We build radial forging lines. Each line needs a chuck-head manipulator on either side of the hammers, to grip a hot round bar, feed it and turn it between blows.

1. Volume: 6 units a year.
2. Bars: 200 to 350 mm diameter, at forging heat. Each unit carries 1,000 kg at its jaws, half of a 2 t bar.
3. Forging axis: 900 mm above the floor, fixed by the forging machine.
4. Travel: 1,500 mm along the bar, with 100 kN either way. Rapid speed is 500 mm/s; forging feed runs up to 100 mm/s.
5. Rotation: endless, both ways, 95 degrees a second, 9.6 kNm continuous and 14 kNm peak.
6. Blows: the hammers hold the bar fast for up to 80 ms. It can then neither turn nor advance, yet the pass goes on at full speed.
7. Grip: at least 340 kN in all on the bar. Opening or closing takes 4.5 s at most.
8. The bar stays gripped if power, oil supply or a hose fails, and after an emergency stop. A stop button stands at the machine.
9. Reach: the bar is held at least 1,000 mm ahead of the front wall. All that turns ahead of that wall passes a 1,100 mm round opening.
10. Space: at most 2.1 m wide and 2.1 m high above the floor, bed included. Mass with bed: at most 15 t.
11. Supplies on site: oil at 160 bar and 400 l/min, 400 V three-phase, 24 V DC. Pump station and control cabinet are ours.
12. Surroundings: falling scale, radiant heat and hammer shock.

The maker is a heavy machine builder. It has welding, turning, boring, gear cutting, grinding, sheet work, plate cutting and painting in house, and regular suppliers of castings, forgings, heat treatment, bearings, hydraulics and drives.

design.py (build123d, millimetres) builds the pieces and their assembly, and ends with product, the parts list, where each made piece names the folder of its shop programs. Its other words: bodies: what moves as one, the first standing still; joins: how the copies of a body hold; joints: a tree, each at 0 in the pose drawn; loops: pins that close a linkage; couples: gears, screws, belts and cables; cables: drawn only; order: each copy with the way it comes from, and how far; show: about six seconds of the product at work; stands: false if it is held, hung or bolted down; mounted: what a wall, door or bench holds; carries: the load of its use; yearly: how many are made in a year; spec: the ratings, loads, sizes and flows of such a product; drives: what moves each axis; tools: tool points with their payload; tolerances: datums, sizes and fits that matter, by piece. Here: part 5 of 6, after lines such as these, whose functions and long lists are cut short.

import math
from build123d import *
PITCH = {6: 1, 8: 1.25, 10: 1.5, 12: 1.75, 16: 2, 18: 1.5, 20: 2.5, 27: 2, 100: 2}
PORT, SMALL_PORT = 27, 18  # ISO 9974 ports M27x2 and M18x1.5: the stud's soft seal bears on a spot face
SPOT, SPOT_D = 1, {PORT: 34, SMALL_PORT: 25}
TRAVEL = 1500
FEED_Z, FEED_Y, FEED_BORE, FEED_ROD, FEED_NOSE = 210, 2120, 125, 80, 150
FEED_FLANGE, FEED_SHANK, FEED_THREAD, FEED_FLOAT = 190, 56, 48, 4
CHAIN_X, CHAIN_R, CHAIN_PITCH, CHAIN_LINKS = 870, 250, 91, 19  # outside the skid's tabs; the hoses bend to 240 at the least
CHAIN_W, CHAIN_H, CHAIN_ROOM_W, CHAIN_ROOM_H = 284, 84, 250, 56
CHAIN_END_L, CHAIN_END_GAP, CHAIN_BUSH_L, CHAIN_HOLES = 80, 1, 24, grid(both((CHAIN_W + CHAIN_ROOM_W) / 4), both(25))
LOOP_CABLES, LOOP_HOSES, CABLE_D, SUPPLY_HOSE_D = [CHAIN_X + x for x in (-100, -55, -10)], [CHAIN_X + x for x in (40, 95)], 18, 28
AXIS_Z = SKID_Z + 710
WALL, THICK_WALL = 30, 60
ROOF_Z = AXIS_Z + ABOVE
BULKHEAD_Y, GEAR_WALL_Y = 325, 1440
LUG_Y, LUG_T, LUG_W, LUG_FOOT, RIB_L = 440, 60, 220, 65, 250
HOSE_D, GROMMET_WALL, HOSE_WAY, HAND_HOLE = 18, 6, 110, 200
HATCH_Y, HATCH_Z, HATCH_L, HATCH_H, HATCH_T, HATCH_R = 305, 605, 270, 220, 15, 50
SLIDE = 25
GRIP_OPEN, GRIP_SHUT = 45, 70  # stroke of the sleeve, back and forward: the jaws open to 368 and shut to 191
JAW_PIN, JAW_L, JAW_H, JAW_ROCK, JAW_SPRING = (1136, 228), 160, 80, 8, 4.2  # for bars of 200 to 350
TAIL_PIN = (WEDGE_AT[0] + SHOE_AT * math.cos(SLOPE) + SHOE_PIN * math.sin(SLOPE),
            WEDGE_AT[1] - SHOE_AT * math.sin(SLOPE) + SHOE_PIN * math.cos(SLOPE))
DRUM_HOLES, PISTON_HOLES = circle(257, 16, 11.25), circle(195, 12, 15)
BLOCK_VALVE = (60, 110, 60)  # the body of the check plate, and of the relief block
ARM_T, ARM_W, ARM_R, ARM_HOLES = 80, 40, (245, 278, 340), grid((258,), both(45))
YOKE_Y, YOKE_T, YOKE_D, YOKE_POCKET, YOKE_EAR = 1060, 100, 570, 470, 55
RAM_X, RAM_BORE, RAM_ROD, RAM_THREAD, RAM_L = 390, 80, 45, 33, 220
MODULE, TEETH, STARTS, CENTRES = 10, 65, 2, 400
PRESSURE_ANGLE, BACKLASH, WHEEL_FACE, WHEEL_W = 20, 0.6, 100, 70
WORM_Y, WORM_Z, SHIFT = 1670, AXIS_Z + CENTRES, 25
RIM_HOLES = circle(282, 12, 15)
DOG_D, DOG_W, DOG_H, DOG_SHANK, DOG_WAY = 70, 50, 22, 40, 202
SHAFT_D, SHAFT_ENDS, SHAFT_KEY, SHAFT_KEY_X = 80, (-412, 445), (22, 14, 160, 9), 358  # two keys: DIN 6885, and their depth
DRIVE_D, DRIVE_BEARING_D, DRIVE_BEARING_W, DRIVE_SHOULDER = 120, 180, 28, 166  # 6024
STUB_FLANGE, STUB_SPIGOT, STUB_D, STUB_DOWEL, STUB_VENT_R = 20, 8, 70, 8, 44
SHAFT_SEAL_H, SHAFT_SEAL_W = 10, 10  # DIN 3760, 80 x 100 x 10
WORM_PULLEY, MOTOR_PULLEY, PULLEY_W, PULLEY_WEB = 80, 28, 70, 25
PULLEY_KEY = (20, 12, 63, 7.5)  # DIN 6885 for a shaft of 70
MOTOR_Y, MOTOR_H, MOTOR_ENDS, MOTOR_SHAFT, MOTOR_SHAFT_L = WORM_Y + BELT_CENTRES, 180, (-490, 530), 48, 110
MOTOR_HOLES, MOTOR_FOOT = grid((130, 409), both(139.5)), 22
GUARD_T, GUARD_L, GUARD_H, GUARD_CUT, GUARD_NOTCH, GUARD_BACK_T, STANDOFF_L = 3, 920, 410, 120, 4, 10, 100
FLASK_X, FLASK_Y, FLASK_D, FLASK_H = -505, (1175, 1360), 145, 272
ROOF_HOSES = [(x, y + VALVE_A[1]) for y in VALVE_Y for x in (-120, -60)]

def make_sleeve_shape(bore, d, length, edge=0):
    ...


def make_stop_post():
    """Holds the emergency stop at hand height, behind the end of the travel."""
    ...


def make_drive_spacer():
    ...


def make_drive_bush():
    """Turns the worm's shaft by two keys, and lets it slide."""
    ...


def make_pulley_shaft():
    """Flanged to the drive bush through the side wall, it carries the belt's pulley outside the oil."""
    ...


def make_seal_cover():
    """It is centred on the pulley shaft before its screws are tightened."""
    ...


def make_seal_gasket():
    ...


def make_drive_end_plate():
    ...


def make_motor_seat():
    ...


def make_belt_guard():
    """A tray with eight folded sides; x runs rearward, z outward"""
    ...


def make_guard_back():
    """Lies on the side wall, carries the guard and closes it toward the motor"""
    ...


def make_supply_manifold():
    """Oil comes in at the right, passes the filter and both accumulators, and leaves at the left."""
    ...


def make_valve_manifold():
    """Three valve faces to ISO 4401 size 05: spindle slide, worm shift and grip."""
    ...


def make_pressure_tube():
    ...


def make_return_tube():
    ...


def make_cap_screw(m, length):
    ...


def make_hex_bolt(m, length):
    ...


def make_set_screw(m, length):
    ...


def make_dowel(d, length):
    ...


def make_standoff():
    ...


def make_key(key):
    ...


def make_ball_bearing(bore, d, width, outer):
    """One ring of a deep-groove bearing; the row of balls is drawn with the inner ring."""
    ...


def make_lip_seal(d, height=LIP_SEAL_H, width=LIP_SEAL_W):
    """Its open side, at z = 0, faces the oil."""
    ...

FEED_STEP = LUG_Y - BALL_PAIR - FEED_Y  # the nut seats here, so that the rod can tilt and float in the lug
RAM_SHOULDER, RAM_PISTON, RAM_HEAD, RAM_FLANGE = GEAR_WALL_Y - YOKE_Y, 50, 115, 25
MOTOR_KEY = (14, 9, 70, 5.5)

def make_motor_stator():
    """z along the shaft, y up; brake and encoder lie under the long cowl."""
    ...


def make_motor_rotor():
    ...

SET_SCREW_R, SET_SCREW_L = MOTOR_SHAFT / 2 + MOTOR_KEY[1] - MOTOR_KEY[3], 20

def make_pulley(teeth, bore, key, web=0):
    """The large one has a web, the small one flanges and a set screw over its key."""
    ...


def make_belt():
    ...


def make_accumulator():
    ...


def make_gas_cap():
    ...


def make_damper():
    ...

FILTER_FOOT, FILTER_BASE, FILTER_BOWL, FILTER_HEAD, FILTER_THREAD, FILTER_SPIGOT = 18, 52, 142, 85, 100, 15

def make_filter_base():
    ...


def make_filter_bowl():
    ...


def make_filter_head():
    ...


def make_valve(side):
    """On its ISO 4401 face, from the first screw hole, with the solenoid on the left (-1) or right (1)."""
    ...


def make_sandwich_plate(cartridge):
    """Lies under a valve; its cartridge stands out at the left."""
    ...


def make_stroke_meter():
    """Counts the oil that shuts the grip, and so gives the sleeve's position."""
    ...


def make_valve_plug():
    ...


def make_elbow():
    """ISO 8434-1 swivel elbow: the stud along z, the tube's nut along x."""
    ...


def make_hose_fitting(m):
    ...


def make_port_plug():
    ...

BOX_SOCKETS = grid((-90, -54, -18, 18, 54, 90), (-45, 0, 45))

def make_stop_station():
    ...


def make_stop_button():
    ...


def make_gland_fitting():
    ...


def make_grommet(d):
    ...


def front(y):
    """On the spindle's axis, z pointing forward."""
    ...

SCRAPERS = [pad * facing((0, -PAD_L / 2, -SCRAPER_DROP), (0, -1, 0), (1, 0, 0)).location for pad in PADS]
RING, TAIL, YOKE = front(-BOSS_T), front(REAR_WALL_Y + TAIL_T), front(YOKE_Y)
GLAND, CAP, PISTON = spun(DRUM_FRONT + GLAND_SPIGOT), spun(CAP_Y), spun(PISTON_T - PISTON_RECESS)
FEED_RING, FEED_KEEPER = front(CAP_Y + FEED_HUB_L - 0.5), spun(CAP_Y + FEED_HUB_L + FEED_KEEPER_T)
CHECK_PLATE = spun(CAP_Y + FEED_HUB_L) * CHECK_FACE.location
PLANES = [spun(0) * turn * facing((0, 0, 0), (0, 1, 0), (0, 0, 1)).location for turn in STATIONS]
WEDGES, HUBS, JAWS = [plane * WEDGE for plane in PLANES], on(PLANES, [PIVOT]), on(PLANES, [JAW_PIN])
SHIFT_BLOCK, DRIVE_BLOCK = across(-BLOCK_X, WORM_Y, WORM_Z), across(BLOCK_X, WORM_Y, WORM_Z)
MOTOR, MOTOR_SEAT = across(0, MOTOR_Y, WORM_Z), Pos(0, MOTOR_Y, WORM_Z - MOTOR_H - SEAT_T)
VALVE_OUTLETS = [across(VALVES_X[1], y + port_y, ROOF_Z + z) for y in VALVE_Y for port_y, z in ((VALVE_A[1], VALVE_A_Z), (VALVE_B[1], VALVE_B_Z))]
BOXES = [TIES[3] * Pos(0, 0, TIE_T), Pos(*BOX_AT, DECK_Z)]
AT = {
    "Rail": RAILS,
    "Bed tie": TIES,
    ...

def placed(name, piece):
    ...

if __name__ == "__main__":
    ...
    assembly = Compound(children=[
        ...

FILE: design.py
        *placed("Drive bearing outer ring", make_ball_bearing(DRIVE_D, DRIVE_BEARING_D, DRIVE_BEARING_W, True)),  # Drive bearing outer ring
        *placed("Drive spacer", make_drive_spacer()),  # Drive spacer
        *placed("Drive bush", make_drive_bush()),  # Drive bush
        *placed("Pulley shaft", make_pulley_shaft()),  # Pulley shaft
        *placed("Flange screw", make_cap_screw(10, 40)),  # Flange screw
        *placed("Flange dowel", make_dowel(STUB_DOWEL, 30)),  # Flange dowel
        *placed("Seal gasket", make_seal_gasket()),  # Seal gasket
        *placed("Seal cover", make_seal_cover()),  # Seal cover
        *placed("Seal cover screw", make_cap_screw(8, 30)),  # Seal cover screw
        *placed("Shaft seal", make_lip_seal(SHAFT_D, SHAFT_SEAL_H, SHAFT_SEAL_W)),  # Shaft seal
        *placed("Pulley key", make_key(PULLEY_KEY)),  # Pulley key
        *placed("Worm pulley", make_pulley(WORM_PULLEY, STUB_D, PULLEY_KEY, PULLEY_WEB)),  # Worm pulley
        *placed("Drive end plate", make_drive_end_plate()),  # Drive end plate
        *placed("End plate screw", make_cap_screw(8, 25)),  # End plate screw
        *placed("Motor seat", make_motor_seat()),  # Motor seat
        *placed("Seat washer", make_sleeve_shape(17, 30, 3)),  # Seat washer
        *placed("Seat bolt", make_hex_bolt(16, 50)),  # Seat bolt
        *placed("Motor stator", make_motor_stator()),  # Motor stator
        *placed("Motor rotor", make_motor_rotor()),  # Motor rotor
        *placed("Motor bolt", make_hex_bolt(12, 35)),  # Motor bolt
        *placed("Motor pulley", make_pulley(MOTOR_PULLEY, MOTOR_SHAFT, MOTOR_KEY)),  # Motor pulley
        *placed("Pulley screw", make_set_screw(8, SET_SCREW_L)),  # Pulley screw
        *placed("Belt", make_belt()),  # Belt
        *placed("Belt guard", make_belt_guard()),  # Belt guard
        *placed("Guard back", make_guard_back()),  # Guard back
        *placed("Guard screw", make_cap_screw(8, 20)),  # Guard screw
        *placed("Standoff", make_standoff()),  # Standoff
        *placed("Cable gland", make_gland_fitting()),  # Cable gland
        *placed("Supply manifold", make_supply_manifold()),  # Supply manifold
        *placed("Valve manifold", make_valve_manifold()),  # Valve manifold
        *placed("Manifold screw", make_cap_screw(12, 70)),  # Manifold screw
        *placed("Port plug", make_port_plug()),  # Port plug
        *placed("Supply fitting", make_hose_fitting(PORT)),  # Supply fitting
        *placed("Valve fitting", make_hose_fitting(SMALL_PORT)),  # Valve fitting
        *placed("Elbow", make_elbow()),  # Elbow
        *placed("Pressure tube", make_pressure_tube()),  # Pressure tube
        *placed("Return tube", make_return_tube()),  # Return tube
        *placed("Accumulator", make_accumulator()),  # Accumulator
        *placed("Gas cap", make_gas_cap()),  # Gas cap
        *placed("Damper", make_damper()),  # Damper
        *placed("Filter base", make_filter_base()),  # Filter base
        *placed("Filter bowl", make_filter_bowl()),  # Filter bowl
        *placed("Filter head", make_filter_head()),  # Filter head
        *placed("Filter screw", make_cap_screw(10, 30)),  # Filter screw
        *placed("Valve", make_valve(1)),  # Valve
        *placed("Valve screw", make_cap_screw(6, 40)),  # Valve screw
        *placed("Reducing plate", make_sandwich_plate(60)),  # Reducing plate
        *placed("Stroke meter", make_stroke_meter()),  # Stroke meter
        *placed("Grip valve", make_valve(-1)),  # Grip valve
        *placed("Stack screw", make_cap_screw(6, 140)),  # Stack screw
        *placed("Valve plug", make_valve_plug()),  # Valve plug
        *placed("Grommet", make_grommet(HOSE_D)),  # Grommet
        *placed("Hose grommet", make_grommet(SUPPLY_HOSE_D)),  # Hose grommet
        *placed("Stop post", make_stop_post()),  # Stop post
        *placed("Stop post screw", make_cap_screw(12, 40)),  # Stop post screw
        *placed("Stop station", make_stop_station()),  # Stop station
        *placed("Stop button", make_stop_button()),  # Stop button
        *placed("Stop screw", make_cap_screw(6, 20)),  # Stop screw
    ])


# ================================================================ the product
S355, C45, ALLOY, CASE = "structural steel S355", "steel C45", "alloy steel 42CrMo4", "case-hardening steel 16MnCr5"
SHAFTING, BRONZE, NBR, GALVANISED = "hardened shaft steel", "phosphor bronze", "rubber NBR", "galvanised steel DX51D"
BLUE, DARK, BRIGHT, BLACK = "#0f58b0 paint", "#3a3532 paint", "machined steel", "blackened steel"
FEED_CYLINDER = "cushioned hydraulic cylinder 125/80 x 1500, front flange, with transducer, proportional, load-holding and port relief valves: 160 bar rod side, 95 cap side"
SLIDE_CYLINDER = "cushioned double-rod hydraulic servo cylinder ISO 6020-2 80/45 x 50, 160 bar, with transducer and cross-port relief valves"
MOTOR_NAME = "IEC induction motor 180L B3 of increased output, 30 kW, 1470 rpm, 400 V, with 260 Nm spring brake, encoder and forced fan"
WORM_SET = "matched worm gear set, 400 centres, module 10, 2 to 65: case-hardened and ground worm, throated rim of spun CuSn12Ni"

WHEEL_BEARING, DRIVE_BEARING = "deep-groove ball bearing 61888, 440 x 540 x 46, clearance C3", "deep-groove ball bearing 6024-2RS, 120 x 180 x 28"
TAPER_BEARING = "taper roller bearing 30216, 80 x 140 x 28.25"
ACCUMULATOR, FILTER_NAME = "diaphragm accumulator 2 l, 210 bar, M27x2", "manifold pressure filter 10 um, 210 bar, with clogging indicator"
VALVE_NAME = "servo solenoid valve ISO 4401 size 05, 180 l/min at 70 bar, 24 V 2.5 A, with amplifier, pressure sensors and fail-safe position"
SMALL_PULLEY = "flanged timing pulley 28-14M-55, bore 48, keyway and set screw"
PULLEY_THREAD = {"male": False, "d": 8, "pitch": PITCH[8], "from": [SET_SCREW_R + 0.4, 0, PULLEY_W / 2], "to": [SET_SCREW_R + SET_SCREW_L + 5, 0, PULLEY_W / 2]}
STOP_NAME = "flanged emergency stop box with mushroom head, two channels, 24 V"
CHAIN_NAME = f"energy chain {CHAIN_ROOM_H} x {CHAIN_ROOM_W} inside, R{CHAIN_R}, {CHAIN_LINKS} links of {CHAIN_PITCH}, with separators and two end frames"


def made(folder, material, finish):
    return {"folder": folder, "material": material, "finish": finish}


def bought(name, material, finish, grams, *threads):
    return {"bought": name, "material": material, "finish": finish, "grams": grams, **({"threads": list(threads)} if threads else {})}


def male(d, start, end, pitch=None):
    return {"male": True, "d": d, "pitch": pitch or PITCH[d], "from": [0, 0, start], "to": [0, 0, end]}


def female(*sizes):
    return {**male(*sizes), "male": False}


BIG_FITTING = bought("hose fitting DN20, stud ISO 9974-2 M27x2", "steel", "zinc steel", 260, male(PORT, -SPOT, -14))
SMALL_FITTING = bought("hose fitting DN10, stud ISO 9974-2 M18x1.5", "steel", "zinc steel", 90, male(SMALL_PORT, -SPOT, -14))
RIM_THREADS = [{**female(16, 0, 0), "from": [x, y, -WHEEL_W / 2], "to": [x, y, WHEEL_W / 2]} for x, y in RIM_HOLES]
CHAIN_THREADS = [{**female(8, 0, 0), "from": [x, y, 0], "to": [x, y, CHAIN_BUSH_L]} for x, y in CHAIN_HOLES]
PIECES = {
    "Rail": made("rail", S355, DARK),
    "Bed tie": made("bed_tie", S355, DARK),
    "Cylinder sole": made("cylinder_sole", S355, DARK),
    "Rail screw": {"bought": "ISO4762 M20x180"},
    "Levelling screw": {"bought": "ISO4017 M20x80"},
    "Cylinder bracket": made("cylinder_bracket", S355, DARK),
    "Loop bracket": made("loop_bracket", S355, DARK),
    "Guide strip": made("guide_strip", C45, BRIGHT),
    "Strip screw": bought("countersunk socket screw ISO 10642 M16x50", "steel", BLACK, 90, male(16, -9, -50)),
    "Strip dowel": {"bought": "ISO2338 12x50"},
    "Buffer post": made("buffer_post", S355, DARK),
    "Post screw": {"bought": "ISO4762 M16x50"},
    "Buffer": bought("rubber buffer 80 x 70, M12 stud", "rubber NR", "black rubber", 400, male(12, 0, -20)),
    "Limit switch": bought("inductive proximity switch 24 V, 20 mm range", "PBT-GF30", "yellow plastic", 130),
    "Switch screw": {"bought": "ISO4762 M6x40"},
    "Feed barrel": bought(FEED_CYLINDER, "steel", BLUE, 115000),
    "Feed rod": bought(FEED_CYLINDER, "steel", "chrome", 76000, male(FEED_THREAD, FEED_STEP, FEED_STEP - 50, 3)),
    "Feed screw": {"bought": "ISO4762 M20x60"},
    "Feed nut": bought("all-metal lock nut M48x3", "steel", "zinc steel", 980, female(FEED_THREAD, 0, 0.8 * FEED_THREAD, 3)),
    "Ball seat": bought("spherical seat washer DIN 6319 for M56", "hardened steel", BLACK, 780),
    "Ball washer": bought("spherical washer DIN 6319 C for M56", "hardened steel", BLACK, 600),
    "Barrel saddle": made("barrel_saddle", S355, DARK),
    "Saddle screw": {"bought": "ISO4762 M12x50"},
    "Junction box": bought("junction box IP66 with terminals and keyed sockets, 400 V 80 A and 24 V 16 A", "steel", "light grey paint", 4500),
    "Box screw": {"bought": "ISO4762 M8x20"},
    "Earth lug": bought("ring cable lug M8, 16 mm2", "copper", "tin", 9),
    "Earth screw": {"bought": "ISO4762 M8x16"},
    "Floor": made("floor", S355, BLUE),
    "Front wall": made("front_wall", S355, BLUE),
    "Bulkhead": made("bulkhead", S355, BLUE),
    "Gear wall": made("gear_wall", S355, BLUE),
    "Rear wall": made("rear_wall", S355, BLUE),
    "Shelf": made("shelf", S355, BLUE),
    "Left wall": made("left_wall", S355, BLUE),
    "Right wall": made("right_wall", S355, BLUE),
    "Roof": made("roof", S355, BLUE),
    "Front boss": made("front_boss", S355, BLUE),
    "Corner plate": made("corner_plate", S355, BLUE),
    "Cover frame": made("cover_frame", S355, BLUE),
    "Skid": made("skid", S355, BLUE),
    "Guide pad": made("guide_pad", S355, BLUE),
    "Deck": made("deck", S355, BLUE),
    "Deck beam": made("deck_beam", S355, BLUE),
    "Gusset": made("gusset", S355, BLUE),
    "Skid tab": made("skid_tab", S355, BLUE),
    "Skid plate": made("skid_plate", S355, BLUE),
    "Feed lug": made("feed_lug", S355, BLUE),
    "Feed rib": made("feed_rib", S355, BLUE),
    "Motor bracket": made("motor_bracket", S355, BLUE),
    "Boss plug": {"bought": "ISO4017 M16x20", "finish": BLUE},
    "Wall plug": {"bought": "ISO4026 M16x20", "finish": BLUE},
    "Drain plug": bought("magnetic screw plug M27x2 with soft seal", "steel", "zinc steel", 90, male(PORT, -SPOT, -16)),
    "Liner": made("liner", BRONZE, "bronze"),
    "Liner screw": {"bought": "ISO10642 M8x20"},
    "Grease nipple": bought("grease nipple DIN 71412 A M8", "steel", "zinc steel", 5, male(8, 0, -6)),
    "Gib shim": made("gib_shim", S355, BRIGHT),
    "Gib": made("gib", BRONZE, "bronze"),
    "Gib screw": {"bought": "ISO4762 M16x60"},
    "Scraper block": made("scraper_block", S355, BLUE),
    "Way wiper": bought("oiled felt wiper strip 20 x 12, cut to 172", "felt", "grey felt", 15),
    "Scraper screw": {"bought": "ISO4762 M12x80"},
    "Cover gasket": made("cover_gasket", NBR, "black rubber"),
    "Side cover": made("side_cover", S355, BLUE),
    "Cover bolt": {"bought": "ISO4017 M12x35"},
    "Eye bolt": bought("eye bolt DIN 580 M12", "steel", BLUE, 170, male(12, 0, -20)),
    "Window gasket": made("window_gasket", NBR, "black rubber"),
    "Window pane": bought("laminated safety glass 420 x 276 x 10", "glass", "clear", 2900),
    "Window frame": made("window_frame", S355, BLUE),
    "Window screw": {"bought": "ISO4762 M8x25", "finish": BLUE},
    "Small gasket": made("small_gasket", NBR, "black rubber"),
    "Small cover": made("small_cover", S355, BLUE),
    "Small cover bolt": {"bought": "ISO4017 M10x35", "finish": BLUE},
    "Stand pipe": bought("oil level gauge with breather and drain cock, M27x2", "steel", "zinc steel", 1900, male(PORT, 0, -HATCH_T)),
    "Lid gasket": made("lid_gasket", NBR, "black rubber"),
    "Hood lid": made("hood_lid", S355, BLUE),
    "Lid screw": bought("countersunk socket screw ISO 10642 M12x45", "steel", BLUE, 45, male(12, -8, -45)),
    "Front bush": made("front_bush", BRONZE, "bronze"),
    "Bush pin": {"bought": "ISO2338 12x90"},
    "Pilot seal": bought("static seal 620 x 630 x 8, FKM", "rubber FKM", "black rubber", 150),
    "Front seal": bought("rotary lip seal 560 x 600 x 20, FKM", "rubber FKM", "black rubber", 700),
    "Retaining ring": made("retaining_ring", C45, BRIGHT),
    "Ring screw": {"bought": "ISO4762 M12x45", "finish": BLACK},
    "Wiper pack": bought("wiper pack 560 x 580 x 12, FKM and aramid", "rubber FKM", "black rubber", 400),
    "Scraper ring": made("scraper_ring", S355, BRIGHT),
    "Scraper ring screw": {"bought": "ISO4762 M10x25", "finish": BLACK},
    "Rear cover": made("rear_cover", S355, BLUE),
    "Rear cover screw": {"bought": "ISO4762 M16x70"},
    "Rear bush": made("rear_bush", BRONZE, "bronze"),
    "Rear seal": bought("rotary lip seal 350 x 390 x 20, FKM", "rubber FKM", "black rubber", 450),
    "Cover seal": bought("static seal 690 x 680 x 8, FKM, drawn stretched into its groove", "rubber FKM", "black rubber", 165),
    "Oil rail": made("oil_rail", S355, BRIGHT),
    "Oil rail screw": {"bought": "ISO4762 M8x60"},
    "Oil fitting": bought("hose fitting DN6, taper stud M10", "steel", "zinc steel", 22, male(10, 0, -14)),
    "Oil unit": bought("circulating oil unit 6 l/min: gear pump, 0.55 kW 400 V motor, 8 bar relief valve, filter, fan cooler, pressure switch", "steel", "dark grey paint", 32000),
    "Oil unit screw": {"bought": "ISO4762 M8x25"},
    "Suction fitting": BIG_FITTING,
    "Delivery fitting": SMALL_FITTING,
    "Slide barrel": bought(SLIDE_CYLINDER, "steel", "dark grey paint", 13000),
    "Slide rod": bought(SLIDE_CYLINDER, "steel", "chrome", 7300, male(RAM_THREAD, RAM_SHOULDER + YOKE_T - 10, RAM_SHOULDER + YOKE_T + 35, 2)),
    "Slide screw": {"bought": "ISO4762 M16x50"},
    "Slide nut": bought("all-metal lock nut M33x2", "steel", "zinc steel", 290, female(RAM_THREAD, 0, 0.8 * RAM_THREAD, 2)),
    "Thrust yoke": made("thrust_yoke", S355, BLACK),
    "Thrust washer": made("thrust_washer", BRONZE, "bronze"),
    "Thrust cap": made("thrust_cap", S355, BRIGHT),
    "Washer dowel": {"bought": "ISO2338 8x20"},
    "Thrust screw": {"bought": "ISO4762 M12x45"},
    "Thrust hub": made("thrust_hub", C45, BRIGHT),
    "Thrust pin": bought("pull dowel ISO 8735 25 x 60, m6", "hardened steel", "ground steel", 190),
    "Spindle": made("spindle", ALLOY, BRIGHT),
    "Drive dog": made("drive_dog", BRONZE, "bronze"),
    "Head": made("head", ALLOY, BRIGHT),
    "Head pin": bought("pull dowel ISO 8735 40 x 70, m6", "hardened steel", "ground steel", 610),
    "Nose plate": made("nose_plate", ALLOY, BRIGHT),
    "Nose screw": {"bought": "ISO4762 M12x60", "finish": BLACK},
    "Nose dowel": {"bought": "ISO2338 12x50", "finish": BLACK},
    "Lug strip": made("lug_strip", C45, BLACK),
    "Lug screw": bought("countersunk socket screw ISO 10642 M16x50", "steel", "zinc steel", 90, male(16, -9, -50)),
    "Pin keeper": made("pin_keeper", C45, BRIGHT),
    "Keeper screw": {"bought": "ISO4762 M12x80"},
    "Grease divider": bought("progressive grease divider with inlet nipple; 3 of its 12 outlets open, the others cross-ported to them", "steel", "zinc steel", 1900),
    "Divider screw": {"bought": "ISO4762 M6x40"},
    "Drum": made("drum", ALLOY, BRIGHT),
    "Gland": made("gland", C45, BLACK),
    "Gland screw": {"bought": "ISO4762 M16x40", "finish": BLACK},
    "Sleeve seal": bought("rod seal 420 x 430 x 8, FKM", "rubber FKM", "black rubber", 100),
    "Sleeve wiper": bought("rod wiper 420 x 430 x 8, FKM with a bronze-filled PTFE lip", "rubber FKM", "black rubber", 100),
    "Drum seal": bought("piston seal 470 x 460 x 8, FKM", "rubber FKM", "black rubber", 115),
    "Spindle seal": bought("rod seal 350 x 360 x 8, FKM", "rubber FKM", "black rubber", 90),
    "Oil plug": bought("taper screw plug DIN 906 M18x1.5, with locking sealant", "steel", "zinc steel", 16, male(SMALL_PORT, 0, -10)),
    "O-ring": {"bought": "ORING 18x3"},
    "Grease fitting": bought("grease hose fitting, taper stud M8", "steel", "zinc steel", 15, male(8, 0, -14)),
    "Grease plug": {"bought": "ISO4026 M8x8"},
    "Drum cap": made("drum_cap", C45, BLACK),
    "Cap screw": {"bought": "ISO4762 M16x70"},
    "Cap pin": bought("pull dowel ISO 8735 25 x 130, m6", "hardened steel", "ground steel", 460),
    "Feed hub": made("feed_hub", C45, BRIGHT),
    "Feed ring": made("feed_ring", BRONZE, "bronze"),
    "Rotary seal": bought("rotary pressure seal 450 x 460 x 8, FKM", "rubber FKM", "black rubber", 110),
    "Feed keeper": made("feed_keeper", S355, BRIGHT),
    "Feed hub screw": {"bought": "ISO4762 M12x140"},
    "Check plate": bought("pilot-operated seat check valve in a flange body, 4 to 1, 160 l/min, with a port M18x1.5 and a 70 bar relief", "steel", "zinc steel", 2800, female(SMALL_PORT, BLOCK_VALVE[2] - SPOT, BLOCK_VALVE[2] - 22)),
    "Check screw": {"bought": "ISO4762 M6x40"},
    "Grip accumulator": bought("piston accumulator 0.2 l, charged to 35 bar, M18x1.5", "steel", "black paint", 1700, male(SMALL_PORT, -SPOT, -14)),
    "Torque arm": made("torque_arm", S355, BLACK),
    "Arm screw": {"bought": "ISO4762 M12x100"},
    "Feed fitting": SMALL_FITTING,
    "Piston": made("piston", C45, BLACK),
    "Spigot seal": bought("rod seal 420 x 430 x 8, FKM", "rubber FKM", "black rubber", 100),
    "Bonded seal": bought("bonded seal M10, 10.7 x 16 x 1.5, nitrile, 400 bar", "steel", "zinc steel", 1),
    "Piston screw": {"bought": "ISO4762 M10x60"},
    "Sleeve": made("sleeve", S355, "chrome"),
    "Sleeve bush": made("sleeve_bush", BRONZE, "bronze"),
    "Horn": made("horn", S355, "black paint"),
    "Wedge plate": made("wedge_plate", ALLOY, BRIGHT),
    "Wedge screw": {"bought": "ISO4762 M10x25", "finish": BLACK},
    "Shoe": made("shoe", BRONZE, "bronze"),
    "Shoe pin": made("shoe_pin", CASE, BRIGHT),
    "Shoe circlip": {**bought("circlip DIN 471 50 x 2", "spring steel", BLACK, 10), "flexible": True},
    "Lever": made("lever", ALLOY, BRIGHT),
    "Lever bush": made("lever_bush", BRONZE, "bronze"),
    "Main pin": made("main_pin", CASE, BRIGHT),
    "Jaw": made("jaw", ALLOY, BRIGHT),
    "Jaw pin": made("jaw_pin", ALLOY, BRIGHT),
    "Jaw screw": bought("hexagon screw M20x30 with locking ribs under its head, heat-resisting steel 1.4980", "stainless steel", "stainless steel", 145, male(20, 0, -30)),
    "Jaw spring": bought("disc spring 80 x 41 x 3 in Inconel 718, for 600 C, free height 5.3, drawn pressed to 4.2", "spring steel", BLACK, 91),
    "Jaw washer": bought("heavy washer DIN 6340, 21 x 50 x 6", "steel", BLACK, 75),
    "Wheel hub": made("wheel_hub", C45, BRIGHT),
    "Wheel centre": made("wheel_centre", S355, BRIGHT),
    "Wheel pin": bought("pull dowel ISO 8735 25 x 60, m6", "hardened steel", "ground steel", 190),
    "Wheel rim": bought(WORM_SET, BRONZE, "bronze", 90000, *RIM_THREADS),
    "Rim screw": {"bought": "ISO4762 M16x60"},
    "Wheel spacer": made("wheel_spacer", S355, BRIGHT),
    "Wheel bearing inner ring": bought(WHEEL_BEARING, "bearing steel 100Cr6", "ground steel", 12500),
    "Wheel bearing outer ring": bought(WHEEL_BEARING, "bearing steel 100Cr6", "ground steel", 9500),
    "Encoder ring": bought("absolute magnetic encoder ring 470 x 540 x 20", "steel", "dark grey paint", 8700),
    "Encoder head": bought("absolute encoder read head, SSI, 24 V, oil-proof", "aluminium", "black paint", 250),
    "Encoder screw": {"bought": "ISO4762 M6x40"},
    "Worm": bought(WORM_SET, CASE, "ground steel", 26000),
    "Worm shaft": made("worm_shaft", SHAFTING, BRIGHT),
    "Worm pin": {"bought": "ISO2338 20x110"},
    "Worm spacer": made("worm_spacer", C45, BRIGHT),
    "Cone spacer": made("cone_spacer", S355, BRIGHT),
    "Shaft washer": made("shaft_washer", C45, BRIGHT),
    "Shaft screw": {"bought": "ISO4762 M20x60"},
    "Shaft key": bought("parallel key DIN6885 A 22 x 14 x 160", "steel C45", "steel", 375),
    "Taper bearing inner ring": bought(TAPER_BEARING, "bearing steel 100Cr6", "ground steel", 1072),
    "Taper bearing outer ring": bought(TAPER_BEARING, "bearing steel 100Cr6", "ground steel", 528),
    "Shift piston": made("shift_piston", C45, "chrome"),
    "Piston cover": made("piston_cover", S355, BRIGHT),
    "Piston cover screw": {"bought": "ISO4762 M6x30"},
    "Shift block": made("shift_block", S355, BLUE),
    "Shift cap": made("shift_cap", C45, BRIGHT),
    "Shift bush": bought("wrapped bronze bush ISO 3547, 170 x 175 x 30", BRONZE, "bronze", 350),
    "Shift cap screw": {"bought": "ISO4762 M12x45"},
    "Shift rod seal": bought("rod seal 170 x 180 x 8, FKM", "rubber FKM", "black rubber", 45),
    "Shift cap seal": bought("static seal 200 x 190 x 8, FKM", "rubber FKM", "black rubber", 50),
    "Shift piston seal": bought("piston seal 185 x 173 x 8, FKM", "rubber FKM", "black rubber", 45),
    "Shift fitting": SMALL_FITTING,
    "Relief block": bought("cross-port relief valve in a flange body, 150 l/min, set to 170 bar both ways", "steel", "zinc steel", 2800),
    "Relief screw": {"bought": "ISO4762 M6x40"},
    "Shift sensor": bought("inductive position sensor, 60 mm, 24 V, 4-20 mA", "aluminium", "black paint", 320),
    "Sensor screw": {"bought": "ISO4762 M6x40"},
    "Drive block": made("drive_block", S355, BLUE),
    "Block shim": made("block_shim", S355, BRIGHT),
    "Block screw": {"bought": "ISO4762 M20x80"},
    "Block dowel": {"bought": "ISO2338 16x70"},
    "Drive bearing inner ring": bought(DRIVE_BEARING, "bearing steel 100Cr6", "ground steel", 1150),
    "Drive bearing outer ring": bought(DRIVE_BEARING, "bearing steel 100Cr6", "ground steel", 950),
    "Drive spacer": made("drive_spacer", S355, BRIGHT),
    "Drive bush": made("drive_bush", BRONZE, "bronze"),
    "Pulley shaft": made("pulley_shaft", C45, BRIGHT),
    "Flange screw": {"bought": "ISO4762 M10x40"},
    "Flange dowel": {"bought": "ISO2338 8x30"},
    "Seal gasket": made("seal_gasket", NBR, "black rubber"),
    "Seal cover": made("seal_cover", S355, BRIGHT),
    "Seal cover screw": {"bought": "ISO4762 M8x30"},
    "Shaft seal": bought("rotary lip seal DIN 3760 80 x 100 x 10, FKM", "rubber FKM", "black rubber", 45),
    "Pulley key": bought("parallel key DIN6885 A 20 x 12 x 63", "steel C45", "steel", 111),
    "Worm pulley": bought("timing pulley 80-14M-55, bore 70, keyway 20", "cast iron", BLACK, 28000),
    "Drive end plate": made("drive_end_plate", S355, BRIGHT),
    "End plate screw": {"bought": "ISO4762 M8x25"},
    "Motor seat": made("motor_seat", S355, BLUE),
    "Seat washer": {"bought": "ISO7089 M16"},
    "Seat bolt": {"bought": "ISO4017 M16x50"},
    "Motor stator": bought(MOTOR_NAME, "cast iron", BLUE, 190000),
    "Motor rotor": bought(MOTOR_NAME, "steel", "steel", 65000),
    "Motor bolt": {"bought": "ISO4017 M12x35"},
    "Motor pulley": bought(SMALL_PULLEY, "steel", BLACK, 5000, PULLEY_THREAD),
    "Pulley screw": {"bought": "ISO4026 M8x20"},
    "Belt": bought("timing belt GT3 1960-14M-55", "rubber CR", "black rubber", 1040),
    "Belt guard": made("belt_guard", S355, BLUE),
    "Guard back": made("guard_back", S355, BLUE),
    "Guard screw": {"bought": "ISO4762 M8x20"},
    "Standoff": bought("hexagon standoff M8 x 100, male and female", "steel", "zinc steel", 110, male(8, 0, -GUARD_BACK_T), female(8, STANDOFF_L, STANDOFF_L - 20)),
    "Cable gland": bought("cable gland M18x1.5", "brass", "nickel", 45, male(SMALL_PORT, 0, -15)),
    "Supply manifold": made("supply_manifold", C45, "nickel"),
    "Valve manifold": made("valve_manifold", C45, "nickel"),
    "Manifold screw": {"bought": "ISO4762 M12x70"},
    "Port plug": bought("screw plug ISO 9974-4 M27x2 with soft seal", "steel", "zinc steel", 90, male(PORT, -SPOT, -16)),
    "Supply fitting": BIG_FITTING,
    "Valve fitting": SMALL_FITTING,
    "Elbow": bought("swivel elbow ISO 8434-1 for 25 tube, stud ISO 9974-2 M27x2", "steel", "zinc steel", 900, male(PORT, -SPOT, -16)),
    "Pressure tube": made("pressure_tube", "stainless steel 316", "stainless steel"),
    "Return tube": made("return_tube", "stainless steel 316", "stainless steel"),
    "Accumulator": bought(ACCUMULATOR, "steel", BLUE, 6500, male(PORT, -SPOT, -16), female(16, FLASK_H - 22, FLASK_H - 38)),
    "Gas cap": bought(ACCUMULATOR, "PA6", "black plastic", 20, male(16, 0, -12)),
    "Damper": bought("diaphragm accumulator 0.5 l, 210 bar, 25 tube end", "steel", BLUE, 1900),
    "Filter base": bought(FILTER_NAME, "aluminium", "aluminium", 1900, female(FILTER_THREAD, FILTER_BASE, FILTER_BASE - FILTER_SPIGOT - 4)),
    "Filter bowl": bought(FILTER_NAME, "steel", BLUE, 4500, male(FILTER_THREAD, 0, -FILTER_SPIGOT), male(FILTER_THREAD, FILTER_BOWL, FILTER_BOWL + FILTER_SPIGOT)),
    "Filter head": bought(FILTER_NAME, "aluminium", "aluminium", 2000, female(FILTER_THREAD, 0, FILTER_SPIGOT + 4)),
    "Filter screw": {"bought": "ISO4762 M10x30"},
    "Valve": bought(VALVE_NAME, "cast iron", "steel", 5000),
    "Valve screw": {"bought": "ISO4762 M6x40"},
    "Reducing plate": bought("pressure-reducing and relieving sandwich valve ISO 4401 size 05, in P, set to 60 bar", "steel", "zinc steel", 2700),
    "Stroke meter": bought("gear volume counter, sandwich plate ISO 4401 size 05, two channels, 24 V", "steel", "zinc steel", 2500),
    "Grip valve": bought(VALVE_NAME, "cast iron", "steel", 5000),
    "Stack screw": {"bought": "ISO4762 M6x140"},
    "Valve plug": bought(VALVE_NAME, "PA6", "orange plastic", 40),
    "Grommet": bought("rubber grommet 18 x 30", "rubber NBR", "black rubber", 20),
    "Hose grommet": bought("rubber grommet 28 x 40", "rubber NBR", "black rubber", 30),
    "Stop post": made("stop_post", S355, DARK),
    "Stop post screw": {"bought": "ISO4762 M12x40"},
    "Stop station": bought(STOP_NAME, "PC", "yellow plastic", 150),
    "Stop button": bought(STOP_NAME, "PC", "red plastic", 30),
    "Stop screw": {"bought": "ISO4762 M6x20"},
    "Loop post": made("loop_post", S355, BLUE),
    "Trough stay": made("trough_stay", S355, DARK),
    "Chain trough": made("chain_trough", GALVANISED, "zinc steel"),
    "Trough screw": {"bought": "ISO4762 M8x16"},
    "Energy chain": bought(CHAIN_NAME, "PA6-GF30", "black plastic", 12000),
    "Chain end": bought(CHAIN_NAME, "PA6-GF30", "black plastic", 800, *CHAIN_THREADS),
    "Chain screw": {"bought": "ISO4762 M8x50"},
    "Edge strip": bought("rubber edge strip, angle 30 x 6 x 3, cut to length", NBR, "black rubber", 35),
}


def each(*names):
    """All copies of those pieces."""
    return [f"{name}-{k + 1}" for name in names for k in range(len(AT[name]))]


def pairs(how, ones, others):
    """Joins each of the ones to the other that is its own; all to one, if there is but one."""
    ones, others = (each(names) if isinstance(names, str) else names for names in (ones, others))
    return [[one, others[k * len(others) // len(ones)], how] for k, one in enumerate(ones)]


def point(place, *offset):
    return [round(size, 3) for size in (place * Pos(*offset or (0, 0, 0))).position]


def way(place, direction=(0, 0, 1)):
    return [round(size, 6) for size in (place * Pos(*direction)).position - place.position]


LEFT, RIGHT, AHEAD, BACK, BELOW_IT, ABOVE_IT = [-1, 0, 0], [1, 0, 0], [0, -1, 0], [0, 1, 0], [0, 0, -1], [0, 0, 1]
ON_AXIS = [0, 0, AXIS_Z]
FOUR = (1, 2, 3, 4)

WELDMENT = ("Floor", "Front wall", "Bulkhead", "Gear wall", "Rear wall", "Shelf", "Left wall", "Right wall", "Roof", "Front boss", "Corner plate", "Cover frame",
            "Skid", "Guide pad", "Deck", "Deck beam", "Gusset", "Skid tab", "Skid plate", "Feed lug", "Feed rib", "Motor bracket")
ROOF_GROMMETS = each("Grommet")[:6]
LOOP_GROMMETS = [each("Grommet")[6 + 3 * k:9 + 3 * k] + each("Hose grommet")[2 * k:2 * k + 2] for k in (0, 1)]
BODIES = {
    "bed": each("Rail", "Bed tie", "Cylinder sole", "Cylinder bracket", "Guide strip", "Feed barrel"),  # and all that no other body lists
    "carriage": each(
        *WELDMENT, "Feed rod", "Feed nut", "Boss plug", "Wall plug", "Drain plug", "Liner", "Liner screw", "Gib shim", "Gib", "Gib screw", "Scraper block", "Scraper screw", "Cover gasket", "Side cover",
        "Cover bolt", "Eye bolt", "Window gasket", "Window pane", "Window frame", "Window screw", "Small gasket", "Small cover", "Small cover bolt", "Stand pipe",
        "Lid gasket", "Hood lid", "Lid screw", "Front bush", "Bush pin", "Pilot seal", "Front seal", "Retaining ring", "Ring screw", "Wiper pack", "Scraper ring", "Scraper ring screw",
        "Rear cover", "Rear cover screw", "Rear bush", "Rear seal", "Cover seal", "Slide barrel", "Slide screw", "Wheel bearing outer ring", "Encoder head", "Encoder screw",
        "Shift block", "Shift cap", "Shift cap screw", "Shift rod seal", "Shift cap seal", "Shift fitting", "Shift sensor", "Sensor screw", "Drive block", "Block shim", "Block screw", "Block dowel",
        "Drive bearing outer ring", "Motor seat", "Seat washer", "Seat bolt", "Motor stator", "Motor bolt", "Belt", "Belt guard", "Guard back", "Guard screw", "Cable gland", "Supply manifold",
        "Valve manifold", "Manifold screw", "Port plug", "Supply fitting", "Valve fitting", "Elbow", "Pressure tube", "Return tube", "Accumulator", "Gas cap", "Damper",
        "Filter base", "Filter bowl", "Filter head", "Filter screw", "Valve", "Valve screw", "Reducing plate", "Stroke meter", "Grip valve", "Stack screw", "Valve plug",
        "Ball seat", "Ball washer", "Grease nipple", "Way wiper", "Oil rail", "Oil rail screw", "Oil unit", "Oil unit screw", "Suction fitting", "Delivery fitting",
        "Shift bush", "Relief block", "Relief screw", "Seal gasket", "Seal cover", "Seal cover screw", "Shaft seal", "Standoff")
    + ["Junction box-2", "Earth lug-2", "Earth screw-2", "Loop bracket-2", "Loop post-1", "Chain end-2", "O-ring-5", "Oil fitting-6"] + each("Oil fitting")[:3] + each("Oil plug")[2:]
    + each("Box screw")[4:] + each("Chain screw")[4:] + ROOF_GROMMETS + LOOP_GROMMETS[1],
    "yoke": each("Thrust yoke", "Thrust washer", "Thrust cap", "Washer dowel", "Thrust screw", "Slide rod", "Slide nut") + ["Oil fitting-5"],
    "spindle": each(
        "Spindle", "Thrust hub", "Thrust pin", "Drive dog", "Head", "Head pin", "Nose plate", "Nose screw", "Nose dowel", "Lug strip", "Lug screw", "Pin keeper", "Keeper screw",
        "Grease divider", "Divider screw", "Main pin", "Drum", "Gland", "Gland screw", "Sleeve seal", "Sleeve wiper", "Drum cap", "Cap screw", "Cap pin", "Feed hub",
        "Feed keeper", "Feed hub screw", "Check plate", "Check screw", "Grip accumulator") + each("Oil plug")[:2] + each("O-ring")[:4] + each("Drum seal")[:2] + ["Spindle seal-1"],
    "feed ring": each("Feed ring", "Rotary seal", "Torque arm", "Arm screw", "Feed fitting"),
    "sleeve": each("Sleeve", "Sleeve bush", "Piston", "Spigot seal", "Bonded seal", "Piston screw", "Horn", "Wedge plate", "Wedge screw") + ["Drum seal-3", "Spindle seal-2"]
    + each("Grease fitting")[:4],
    **{f"shoe {k}": [f"Shoe-{k}", f"Grease fitting-{k + 8}", f"Grease plug-{k}"] for k in FOUR},
    **{f"lever {k}": [f"Lever-{k}", f"Shoe pin-{k}", f"Grease fitting-{k + 4}", *[f"{name}-{2 * k - n}" for name in ("Lever bush", "Shoe circlip") for n in (1, 0)]] for k in FOUR},
    **{f"jaw {k}": [f"Jaw-{k}", f"Jaw pin-{k}", f"Jaw screw-{k}", f"Jaw spring-{k}", f"Jaw washer-{k}"] for k in FOUR},
    "wheel": each("Wheel hub", "Wheel centre", "Wheel pin", "Wheel rim", "Rim screw", "Wheel spacer", "Wheel bearing inner ring", "Encoder ring"),
    "shift piston": each("Shift piston", "Shift piston seal", "Taper bearing outer ring", "Piston cover", "Piston cover screw") + ["Oil fitting-4"],
    "worm": each("Worm", "Worm shaft", "Worm pin", "Worm spacer", "Cone spacer", "Shaft washer", "Shaft screw", "Shaft key", "Taper bearing inner ring"),
    "drive bush": each("Drive bush", "Drive bearing inner ring", "Drive spacer", "Pulley shaft", "Flange screw", "Flange dowel", "Pulley key", "Worm pulley", "Drive end plate", "End plate screw"),
    "motor rotor": each("Motor rotor", "Motor pulley", "Pulley screw"),
}

CROSS_WALLS, SIDE_WALLS = each("Front wall", "Bulkhead", "Gear wall", "Rear wall"), each("Left wall", "Right wall")
# Every screw that turns or shakes with the spindle has thread locker; every screw and plug in a hole that reaches the oil has thread sealant.
JOINS = [
    *pairs("weld", "Cylinder bracket", "Cylinder sole"),
    *[[wall, other, "weld"] for wall in CROSS_WALLS for other in SIDE_WALLS + ["Floor-1"]],
    *[[wall, other, "weld"] for wall in SIDE_WALLS for other in each("Floor", "Roof")],
    *pairs("weld", CROSS_WALLS[:3], "Roof"),
    *[[shelf, wall, "weld"] for shelf in each("Shelf") for wall in CROSS_WALLS[2:]],
    *pairs("weld", each("Front boss", "Corner plate"), "Front wall"),
    *pairs("weld", "Cover frame", SIDE_WALLS),
    *pairs("weld", "Skid", SIDE_WALLS),
    *pairs("weld", "Guide pad", "Skid"),
    *pairs("weld", each("Skid") + each("Rear wall", "Deck beam", "Gusset"), "Deck"),
    *pairs("weld", each("Skid tab")[:4], "Skid"),
    *pairs("weld", ["Skid tab-5", "Skid plate-1"], ["Skid-1"]),
    *pairs("weld", each("Feed lug", "Feed rib"), "Floor"),
    *pairs("weld", "Feed rib", "Feed lug"),
    *pairs("weld", "Motor bracket", "Rear wall"),
    *pairs("weld", "Loop bracket", ["Rail-2", "Loop post-1"]),
    *pairs("weld", "Loop post", "Deck"),
    *pairs("weld", "Trough stay", ["Rail-2"]),
    *pairs("weld", "Horn", "Sleeve"),
    *pairs("press", each("Front bush", "Bush pin"), "Front boss"),
    *pairs("press", "Strip dowel", "Rail"),
    *pairs("press", each("Rear bush", "Rear seal"), "Rear cover"),
    *pairs("press", "Front seal", "Retaining ring"),
    *pairs("press", each("Head pin", "Drive dog", "Thrust pin", "Cap pin", "Nose dowel"), "Spindle"),
    *pairs("press", "Sleeve bush", "Sleeve"),
    *pairs("press", "Washer dowel", each("Thrust yoke", "Thrust cap")),
    *pairs("press", "Lever bush", "Lever"),
    *pairs("press", "Shoe pin", "Lever"),
    *pairs("press", "Wheel pin", "Wheel hub"),
    *pairs("press", "Wheel bearing inner ring", "Wheel hub"),  # shrunk on: heated to 90 C, and held against the spacer until cold
    *pairs("glue", each("Wheel centre", "Wheel spacer"), "Wheel hub"),  # retaining compound
    *pairs("glue", "Encoder ring", ["Wheel spacer-1"]),
    *pairs("press", each("Worm pin", "Shaft key", "Taper bearing inner ring"), "Worm shaft"),
    *pairs("press", "Taper bearing outer ring", "Shift piston"),
    *pairs("press", "Shift bush", "Shift cap"),
    *pairs("press", each("Drive bearing inner ring", "Flange dowel"), "Drive bush"),
    *pairs("press", "Pulley key", "Pulley shaft"),
    *pairs("press", "Shaft seal", "Seal cover"),
    *pairs("glue", "Way wiper", "Scraper block"),
    *pairs("glue", "Edge strip", ["Chain trough-2"]),  # oil-proof nitrile contact adhesive
    *pairs("press", "Drive bearing outer ring", "Drive block"),
    *pairs("press", "Block dowel", "Shelf"),
    *pairs("press", ROOF_GROMMETS, "Roof"),
    *pairs("press", LOOP_GROMMETS[0] + LOOP_GROMMETS[1], "Loop bracket"),
    *pairs("crimp", each("Elbow")[:4], each("Pressure tube", "Return tube") * 2),  # cutting rings under union nuts
    *pairs("crimp", "Damper", ["Elbow-5"]),
]


def hinge(name, on_body, moves, at, axis, **more):
    return {"name": name, "type": "hinge", "on": on_body, "moves": moves, "at": at, "axis": axis, **more}


def slide(name, on_body, moves, at, axis, low, high):
    return {**hinge(name, on_body, moves, at, axis), "type": "slide", "range": [low, high]}


SHOE_RUN, LEVER_SWING = 75, 8
JOINTS = [
    slide("travel", "bed", "carriage", [0, LUG_Y, FEED_Z], BACK, 0, TRAVEL),
    slide("spindle slide", "carriage", "yoke", ON_AXIS, BACK, -SLIDE, SLIDE),
    hinge("rotation", "yoke", "spindle", point(YOKE), AHEAD),
    slide("grip", "spindle", "sleeve", ON_AXIS, AHEAD, -GRIP_OPEN, GRIP_SHUT),
    slide("worm shift", "carriage", "shift piston", point(SHIFT_BLOCK), RIGHT, -SHIFT, SHIFT),
    hinge("feed ring", "spindle", "feed ring", point(FEED_RING), AHEAD),
    hinge("wheel", "carriage", "wheel", point(front(WORM_Y)), AHEAD),
    hinge("worm", "shift piston", "worm", point(SHIFT_BLOCK), RIGHT),
    hinge("drive bush", "carriage", "drive bush", point(DRIVE_BLOCK), RIGHT),
    hinge("motor rotor", "carriage", "motor rotor", point(MOTOR), RIGHT),
    *[slide(f"shoe {k}", "sleeve", f"shoe {k}", point(shoe), way(shoe, (1, 0, 0)), -SHOE_RUN, SHOE_RUN) for k, shoe in zip(FOUR, AT["Shoe"])],
    *[hinge(f"lever {k}", "spindle", f"lever {k}", point(hub), way(hub), range=[-LEVER_SWING, LEVER_SWING]) for k, hub in zip(FOUR, HUBS)],
    *[hinge(f"jaw {k}", f"lever {k}", f"jaw {k}", point(jaw), way(jaw), range=[-JAW_ROCK, JAW_ROCK], holds_by=[f"Jaw-{k}", f"Lever-{k}"]) for k, jaw in zip(FOUR, JAWS)],
]  # the ranges of shoes and levers are a little more than the grip's stroke moves them
LOOPS = [
    *[{"between": [f"shoe {k}", f"lever {k}"], "at": point(plane, *TAIL_PIN), "axis": way(plane)} for k, plane in zip(FOUR, PLANES)],
    {"between": ["carriage", "feed ring"], "type": "slot", "along": BACK, "at": [ARM_R[2] - 20, BULKHEAD_Y + WALL / 2, AXIS_Z], "axis": RIGHT},
    {"between": ["wheel", "spindle"], "type": "slot", "along": BACK, "at": point(AT["Drive dog"][0], 0, 0, DOG_H / 2), "axis": way(AT["Drive dog"][0])},
    {"between": ["drive bush", "worm"], "type": "slot", "along": RIGHT, "at": point(AT["Shaft key"][0], 0, 0, 2), "axis": way(AT["Shaft key"][0])},
]
COUPLES = [  # the worm's shift turns the wheel too, 4.4 degrees each way
    {"follows": "worm", "drive": "wheel", "ratio": TEETH / STARTS, "between": ["Worm-1", "Wheel rim-1"]},
    {"follows": "motor rotor", "drive": "drive bush", "between": ["Motor pulley-1", "Worm pulley-1"], "belt": "Belt-1"},
]


def put(copies, source=None, travel=0, **more):
    """One step; a name stands for all its copies."""
    copies = each(copies) if isinstance(copies, str) and copies in AT else [copies] if isinstance(copies, str) else copies
    return {"put": copies, **({"from": source, "travel": travel} if source else {}), **more}


def fit(name, travel, which=slice(None), direction=(0, 0, 1)):
    """The copies of a piece, each along its own axis; those that point the same way share a step."""
    steps = {}
    for copy, place in list(zip(each(name), AT[name]))[which]:
        steps.setdefault(tuple(way(place, direction)), []).append(copy)
    return [put(copies, list(source), travel) for source, copies in steps.items()]


def group(name, *steps):
    return {"group": name, "steps": list(steps)}


def rings(bearing, k):
    return [f"{bearing} bearing {ring} ring-{k}" for ring in ("inner", "outer")]


def moves(*legs):
    return {"path": [[length * part for part in direction] for direction, length in legs]}


def by_hand(name, travel, onward=0):
    """Copies that are brought in one by one from the side, and set along their own axes."""
    return [put(copy, **moves((way(place), travel), *[(BACK, onward)][:onward], (RIGHT if place.position.X > 0 else LEFT, 900))) for copy, place in zip(each(name), AT[name])]


ORDER = [
    group("cylinder seat", put("Cylinder sole"), put("Cylinder bracket", ABOVE_IT, 100)),
    put("Rail-1"), put("Bed tie", RIGHT, 100), put("@cylinder seat", RIGHT, 100), put("Rail-2", RIGHT, 100), put(["Loop bracket-1", *each("Trough stay")], RIGHT, 100), *fit("Rail screw", 200),
    *fit("Levelling screw", 100), put("Guide strip", ABOVE_IT, 100), *fit("Strip screw", 80), *fit("Strip dowel", 80),
    *fit("Limit switch", 50), *fit("Switch screw", 60),
    group(
        "housing", put("Floor"), put(each("Bulkhead", "Gear wall"), ABOVE_IT, 100), put("Front wall", AHEAD, 100), put("Shelf", BACK, 400), put("Rear wall", BACK, 100),
        put("Roof", ABOVE_IT, 300), put("Left wall", LEFT, 100), put("Right wall", RIGHT, 100), put("Front boss", AHEAD, 100), put("Corner plate", AHEAD, 100),
        *fit("Cover frame", 100), put("Skid-1", LEFT, 100), put("Skid-2", RIGHT, 100), put("Guide pad", BELOW_IT, 200), put("Deck", BACK, 800), put("Deck beam", ABOVE_IT, 100),
        put("Gusset", ABOVE_IT, 100), *fit("Skid tab", 150, direction=(1, 0, 0)), put("Skid plate", LEFT, 50), put("Feed lug", BELOW_IT, 200), put("Feed rib", BELOW_IT, 200),
        put("Motor bracket", BACK, 300), put("Loop post", ABOVE_IT, 100), put("Loop bracket-2", ABOVE_IT, 100), *fit("Wall plug", 70, slice(0, 12)), *fit("Drain plug", 40),
        *fit("Liner", 50), *fit("Liner screw", 50), *fit("Grease nipple", 20)),
    put("@housing", ABOVE_IT, 400), *fit("Gib shim", 80), *fit("Gib", 80), *fit("Gib screw", 80),
    *[step for k, scraper in zip(FOUR, SCRAPERS) for step in (
        group(f"scraper {k}", put(f"Scraper block-{k}"), put(f"Way wiper-{k}", BELOW_IT, 30)), put(f"@scraper {k}", way(scraper), 200))], *fit("Scraper screw", 120),
    group("feed cylinder", put(each("Feed barrel", "Feed rod")), put("Ball washer-1", AHEAD, 200), put("Ball seat-1", AHEAD, 200)),
    put("@feed cylinder", BACK, 4000), *fit("Feed screw", 80), *[put(copy, AHEAD, 700) for copy in ("Ball seat-2", "Ball washer-2", "Feed nut")],
    put("Barrel saddle", BACK, 700), *fit("Saddle screw", 80), put("Stop post", BACK, 50), *fit("Stop post screw", 60),
    *fit("Buffer post", 50), *fit("Post screw", 80), *fit("Buffer", 50), *fit("Junction box", 200), *fit("Box screw", 150), *fit("Earth lug", 30), *fit("Earth screw", 40),
    put("Front bush", AHEAD, 200), *fit("Bush pin", 130), *fit("Boss plug", 50), put("Oil fitting-6", **moves((BACK, 30), (BELOW_IT, 150), (AHEAD, 600))),
    group("front ring", put("Retaining ring"), put("Front seal", BACK, 60), put("Pilot seal", BACK, 40), put("Wiper pack", AHEAD, 80), put("Scraper ring", AHEAD, 50), *fit("Scraper ring screw", 50)),
    put("@front ring", AHEAD, 100), *fit("Ring screw", 120),
    *[put([f"Slide barrel-{k}", f"Slide rod-{k}"], **moves((AHEAD, 270), (side, 500))) for k, side in ((1, LEFT), (2, RIGHT))], *fit("Slide screw", 300),
    group("yoke", put("Thrust yoke"), put("Washer dowel-1", AHEAD, 100), put("Thrust washer-1", AHEAD, 100), *fit("Oil fitting", 30, slice(4, 5))),
    put("@yoke", **moves((AHEAD, 200), (LEFT, 1200))), *fit("Slide nut", 100),
    put("Encoder head", BACK, 600), *fit("Encoder screw", 600),
    group(
        "wheel", put("Wheel hub"), put("Wheel centre", BACK, 350), *fit("Wheel pin", 80), put("Wheel rim", AHEAD, 300), *fit("Rim screw", 300), put("Wheel spacer-1", AHEAD, 250),
        put("Wheel spacer-2", BACK, 250), put("Encoder ring", AHEAD, 120), put(rings("Wheel", 1), AHEAD, 80), put(rings("Wheel", 2), BACK, 80)),
    put("@wheel", BACK, 600),
    group("rear cover", put("Rear cover"), put("Rear bush", BACK, 120), put("Cover seal", AHEAD, 50), put("O-ring-5", AHEAD, 80), *fit("Oil plug", 30, slice(2, 3))),
    put("@rear cover", BACK, 100), *fit("Rear cover screw", 180),
    group("oil rail", put("Oil rail"), *fit("Oil plug", 30, slice(3, 5)), *fit("Oil fitting", 30, slice(0, 3))),
    put("@oil rail", ABOVE_IT, 400), *fit("Oil rail screw", 80),
    group("gland", put("Gland"), put("Sleeve seal", BACK, 50), put("Sleeve wiper", AHEAD, 50), put("Drum seal-1", BACK, 50), *fit("Oil plug", 30, slice(0, 1)), put("O-ring-1", BACK, 60)),
    group("piston", put("Piston"), put("Drum seal-3", BACK, 80), put("Spindle seal-2", BACK, 80), put("Spigot seal", AHEAD, 40)),
    group("cap", put("Drum cap"), put("Drum seal-2", AHEAD, 50), put("Spindle seal-1", AHEAD, 50), *fit("Oil plug", 30, slice(1, 2)), put("O-ring-2", AHEAD, 50),
          put(each("O-ring")[2:4], BACK, 20)),
    group(
        "clamp cylinder", put("Sleeve"), *fit("Horn", 100, direction=(0, 1, 0)), put("Sleeve bush-1", BACK, 270), put("Sleeve bush-2", AHEAD, 220), put("@gland", BACK, 200),
        put("@piston", BACK, 50), *fit("Bonded seal", 40), *fit("Piston screw", 100), put("Drum", BACK, 300),
        *[put(copy, **moves((AHEAD, 65), (way(GLAND, (x / 300, y / 300, 0)), 400))) for copy, (x, y) in zip(each("Gland screw"), DRUM_HOLES)],
        *fit("Wedge plate", 50), *fit("Wedge screw", 50), *fit("Shoe", 200, direction=(1, 0, 0)), *fit("Grease plug", 20),
        *fit("Grease fitting", 30, slice(0, 4)), *fit("Grease fitting", 30, slice(8, 12))),
    group("feed ring", put("Feed ring"), *[put(seal, BACK, 120) for seal in each("Rotary seal")]),
    group("thrust hub", put("Thrust hub"), put("Thrust washer-2", AHEAD, 80), put("Thrust cap", AHEAD, 80), put("Washer dowel-2", AHEAD, 80)),

    group(
        "spindle", put("Spindle"), put("Head", AHEAD, 350), put("Nose plate", AHEAD, 80), *fit("Head pin", 100), *fit("Nose screw", 100), *fit("Nose dowel", 100), *fit("Lug strip", 50),
        *fit("Lug screw", 80), *fit("Grease divider", 80), *fit("Divider screw", 80), put("@clamp cylinder", BACK, 2600), put("@cap", BACK, 2100), *fit("Cap screw", 120),
        *fit("Cap pin", 150), put("Feed hub", BACK, 1900), put("@feed ring", BACK, 1900), put("Feed keeper", BACK, 1800), *fit("Feed hub screw", 160),
        put("Check plate", way(CHECK_PLATE, (1, 0, 0)), 200), *fit("Check screw", 80), *fit("Grip accumulator", 30),
        put("@thrust hub", BACK, 1200), *[{**step, "aside": dict.fromkeys(["Thrust cap-1", "Washer dowel-2"], [0, -60, 0])} for step in fit("Thrust pin", 80)], *fit("Drive dog", 80)),
    put("@spindle", AHEAD, 2400), put("Rear seal", BACK, 80),
    *by_hand("Thrust screw", 80), put("Torque arm", **moves((BACK, 450), (RIGHT, 600))), *by_hand("Arm screw", 400), *by_hand("Feed fitting", 35, 500),
    group("shift piston", put("Shift piston"), put("Shift piston seal", LEFT, 160)),
    *[group(f"shift cap {k}", put(f"Shift cap-{k}"), put(f"Shift bush-{k}", side, 50), put(f"Shift rod seal-{k}", side, 70), put(f"Shift cap seal-{k}", side, 50)) for k, side in ((1, LEFT), (2, RIGHT))],
    group(
        "shift cylinder", put("Shift block"), put("@shift piston", LEFT, 250), put("@shift cap 1", RIGHT, 120), put("@shift cap 2", LEFT, 120), *fit("Shift cap screw", 80),
        put(rings("Taper", 1), RIGHT, 80), *fit("Shift fitting", 50), *fit("Shift sensor", 80), *fit("Sensor screw", 60), *fit("Relief block", 50), *fit("Relief screw", 80)),
    group(
        "worm drive", put("Drive bush"), put(rings("Drive", 1), RIGHT, 280), put("Drive spacer-1", RIGHT, 260), put("Drive block", RIGHT, 280), put(rings("Drive", 2), RIGHT, 150),
        put("Drive spacer-2", RIGHT, 120), *fit("Flange dowel", 30)),
    group(
        "worm unit", put("Worm shaft"), put("Worm", RIGHT, 550), *fit("Worm pin", 140), *fit("Shaft key", 40), put("Worm spacer", LEFT, 350), put("@shift cylinder", LEFT, 300),
        put("Cone spacer", LEFT, 260), put(rings("Taper", 2), LEFT, 120), put("Shaft washer", LEFT, 80), *fit("Shaft screw", 120), put("Piston cover", LEFT, 30),
        *fit("Piston cover screw", 50), *fit("Oil fitting", 30, slice(3, 4)), put("@worm drive", RIGHT, 220)),
    put("Block shim", ABOVE_IT, 550), put("@worm unit", ABOVE_IT, 550), *fit("Block dowel", 550), *fit("Block screw", 550),
    *fit("Suction fitting", 30), *fit("Delivery fitting", 30), put("Oil unit", **moves((ABOVE_IT, 100), (BACK, 700))), *fit("Oil unit screw", 40),
    put("Motor seat", ABOVE_IT, 100), *fit("Seat washer", 30), *fit("Seat bolt", 80), put(each("Motor stator", "Motor rotor"), ABOVE_IT, 100),
    *[put(copy, **moves((ABOVE_IT, 35.5), (BACK if y > 0 else AHEAD, 60), (ABOVE_IT, 500))) for copy, (x, y) in zip(each("Motor bolt"), MOTOR_HOLES)],
    put("Pulley shaft", RIGHT, 100), *fit("Flange screw", 180), group("seal cover", put("Seal cover"), put("Shaft seal", RIGHT, 30)),
    put("Seal gasket", RIGHT, 120), put("@seal cover", RIGHT, 120), *fit("Seal cover screw", 50), put("Guard back", RIGHT, 200), *fit("Guard screw", 40, slice(0, 4)),
    *fit("Pulley key", 40), put("Worm pulley", RIGHT, 120), put("Drive end plate", RIGHT, 40), *fit("End plate screw", 50), put("Motor pulley", RIGHT, 150), *fit("Pulley screw", 60),
    put("Belt", in_place="threaded"), *fit("Standoff", 30), put("Belt guard", RIGHT, 200), *fit("Guard screw", 40, slice(4, 8)), *fit("Cable gland", 50),
    put("Lid gasket", ABOVE_IT, 50), put("Hood lid", ABOVE_IT, 50), *fit("Lid screw", 60), *fit("Wall plug", 40, slice(12, 14)),
    group("supply block", put("Supply manifold"), *fit("Port plug", 40, slice(0, 4)), *fit("Supply fitting", 40)),
    group("valve block", put("Valve manifold"), *fit("Port plug", 40, slice(4, 6)), *fit("Valve fitting", 40), *fit("Elbow", 40, slice(2, 5)), *fit("Damper", 50)),
    put("@valve block", ABOVE_IT, 300), put("@supply block", ABOVE_IT, 300), *fit("Manifold screw", 250), *fit("Grommet", 60), *fit("Hose grommet", 60),
    put("Chain trough-1", RIGHT, 400), *fit("Trough screw", 40, slice(0, 2)), put(each("Energy chain", "Chain end"), **moves((AHEAD, 20), (ABOVE_IT, 60), (RIGHT, 400))),
    *fit("Chain screw", 70), put("Chain trough-2", RIGHT, 400), *fit("Trough screw", 40, slice(2, 4)), put("Edge strip", ABOVE_IT, 80),
    *[step for k, tube in ((1, "Pressure tube"), (2, "Return tube")) for step in (group(tube.lower(), put(tube), put(f"Elbow-{k}", BACK, 40)), put("@" + tube.lower(), LEFT, 300))],
    group("filter", put("Filter base"), put("Filter bowl", ABOVE_IT, 50), put("Filter head", ABOVE_IT, 50)),
    put("@filter", ABOVE_IT, 100), *fit("Filter screw", 320), *fit("Accumulator", 50), *fit("Gas cap", 50),
    put("Reducing plate", ABOVE_IT, 100), put("Stroke meter", ABOVE_IT, 100), put(each("Valve", "Grip valve", "Valve plug"), ABOVE_IT, 200), *fit("Valve screw", 110),
    *fit("Stack screw", 220), put(each("Stop station", "Stop button"), BACK, 100), *fit("Stop screw", 100),
    *fit("Cover gasket", 50), *fit("Side cover", 50), *fit("Cover bolt", 60), *fit("Window gasket", 50), *fit("Window pane", 50), *fit("Window frame", 50),
    *fit("Window screw", 50), *fit("Eye bolt", 50), *fit("Small gasket", 50), *fit("Small cover", 50), *fit("Small cover bolt", 50), *fit("Stand pipe", 50),
    *[step for k, plane in zip(FOUR, PLANES) for step in (
        group(f"lever {k}", put(f"Lever-{k}"), *fit("Lever bush", 120, slice(2 * k - 2, 2 * k)), *fit("Grease fitting", 30, slice(k + 3, k + 4))),
        put(f"@lever {k}", way(plane, (0, 1, 0)), 300))],
    *fit("Main pin", 450), *fit("Shoe pin", 200), *fit("Shoe circlip", 20), put("Pin keeper", AHEAD, 200), *fit("Keeper screw", 120),
    put("Jaw", AHEAD, 200), *fit("Jaw pin", 180, direction=(0, 0, -1)), *fit("Jaw spring", 20), *fit("Jaw washer", 20), *fit("Jaw screw", 50),
]


def cable(d, finish="black rubber", **legs):
    """Through the points that each body carries, in that order."""
    stops = [(body.replace("_", " "), Vector(at)) for body, points in legs.items() for at in points]
    through = []
    for k, (body, at) in enumerate(stops):
        heading = sum(((b - a).normalized() for (_, a), (_, b) in zip(stops[max(k - 1, 0):k + 1], stops[max(k - 1, 0) + 1:k + 2])), Vector()).normalized()
        through.append([body, [round(size, 1) for size in at], [round(size, 3) for size in heading]])
    return {"d": d, "finish": finish, "through": through}


def socket(box, column, row):
    """The plug in a junction box's socket, and the cable's rise from it."""
    return [point(BOXES[box], *BOX_SOCKETS[3 * column + row], z) for z in (115, 190)]


def out_of(place, start, length):
    return [point(place, 0, 0, z) for z in (start, start + length)]


def through_roof(k):
    (x, y), z = ROOF_HOSES[k], point(VALVE_OUTLETS[k])[2]
    return [*out_of(VALVE_OUTLETS[k], 36, 8), (x - 20, y, z - 22), (x, y, z - 75), (x, y, ROOF_Z + 10), (x, y, ROOF_Z - 40)]
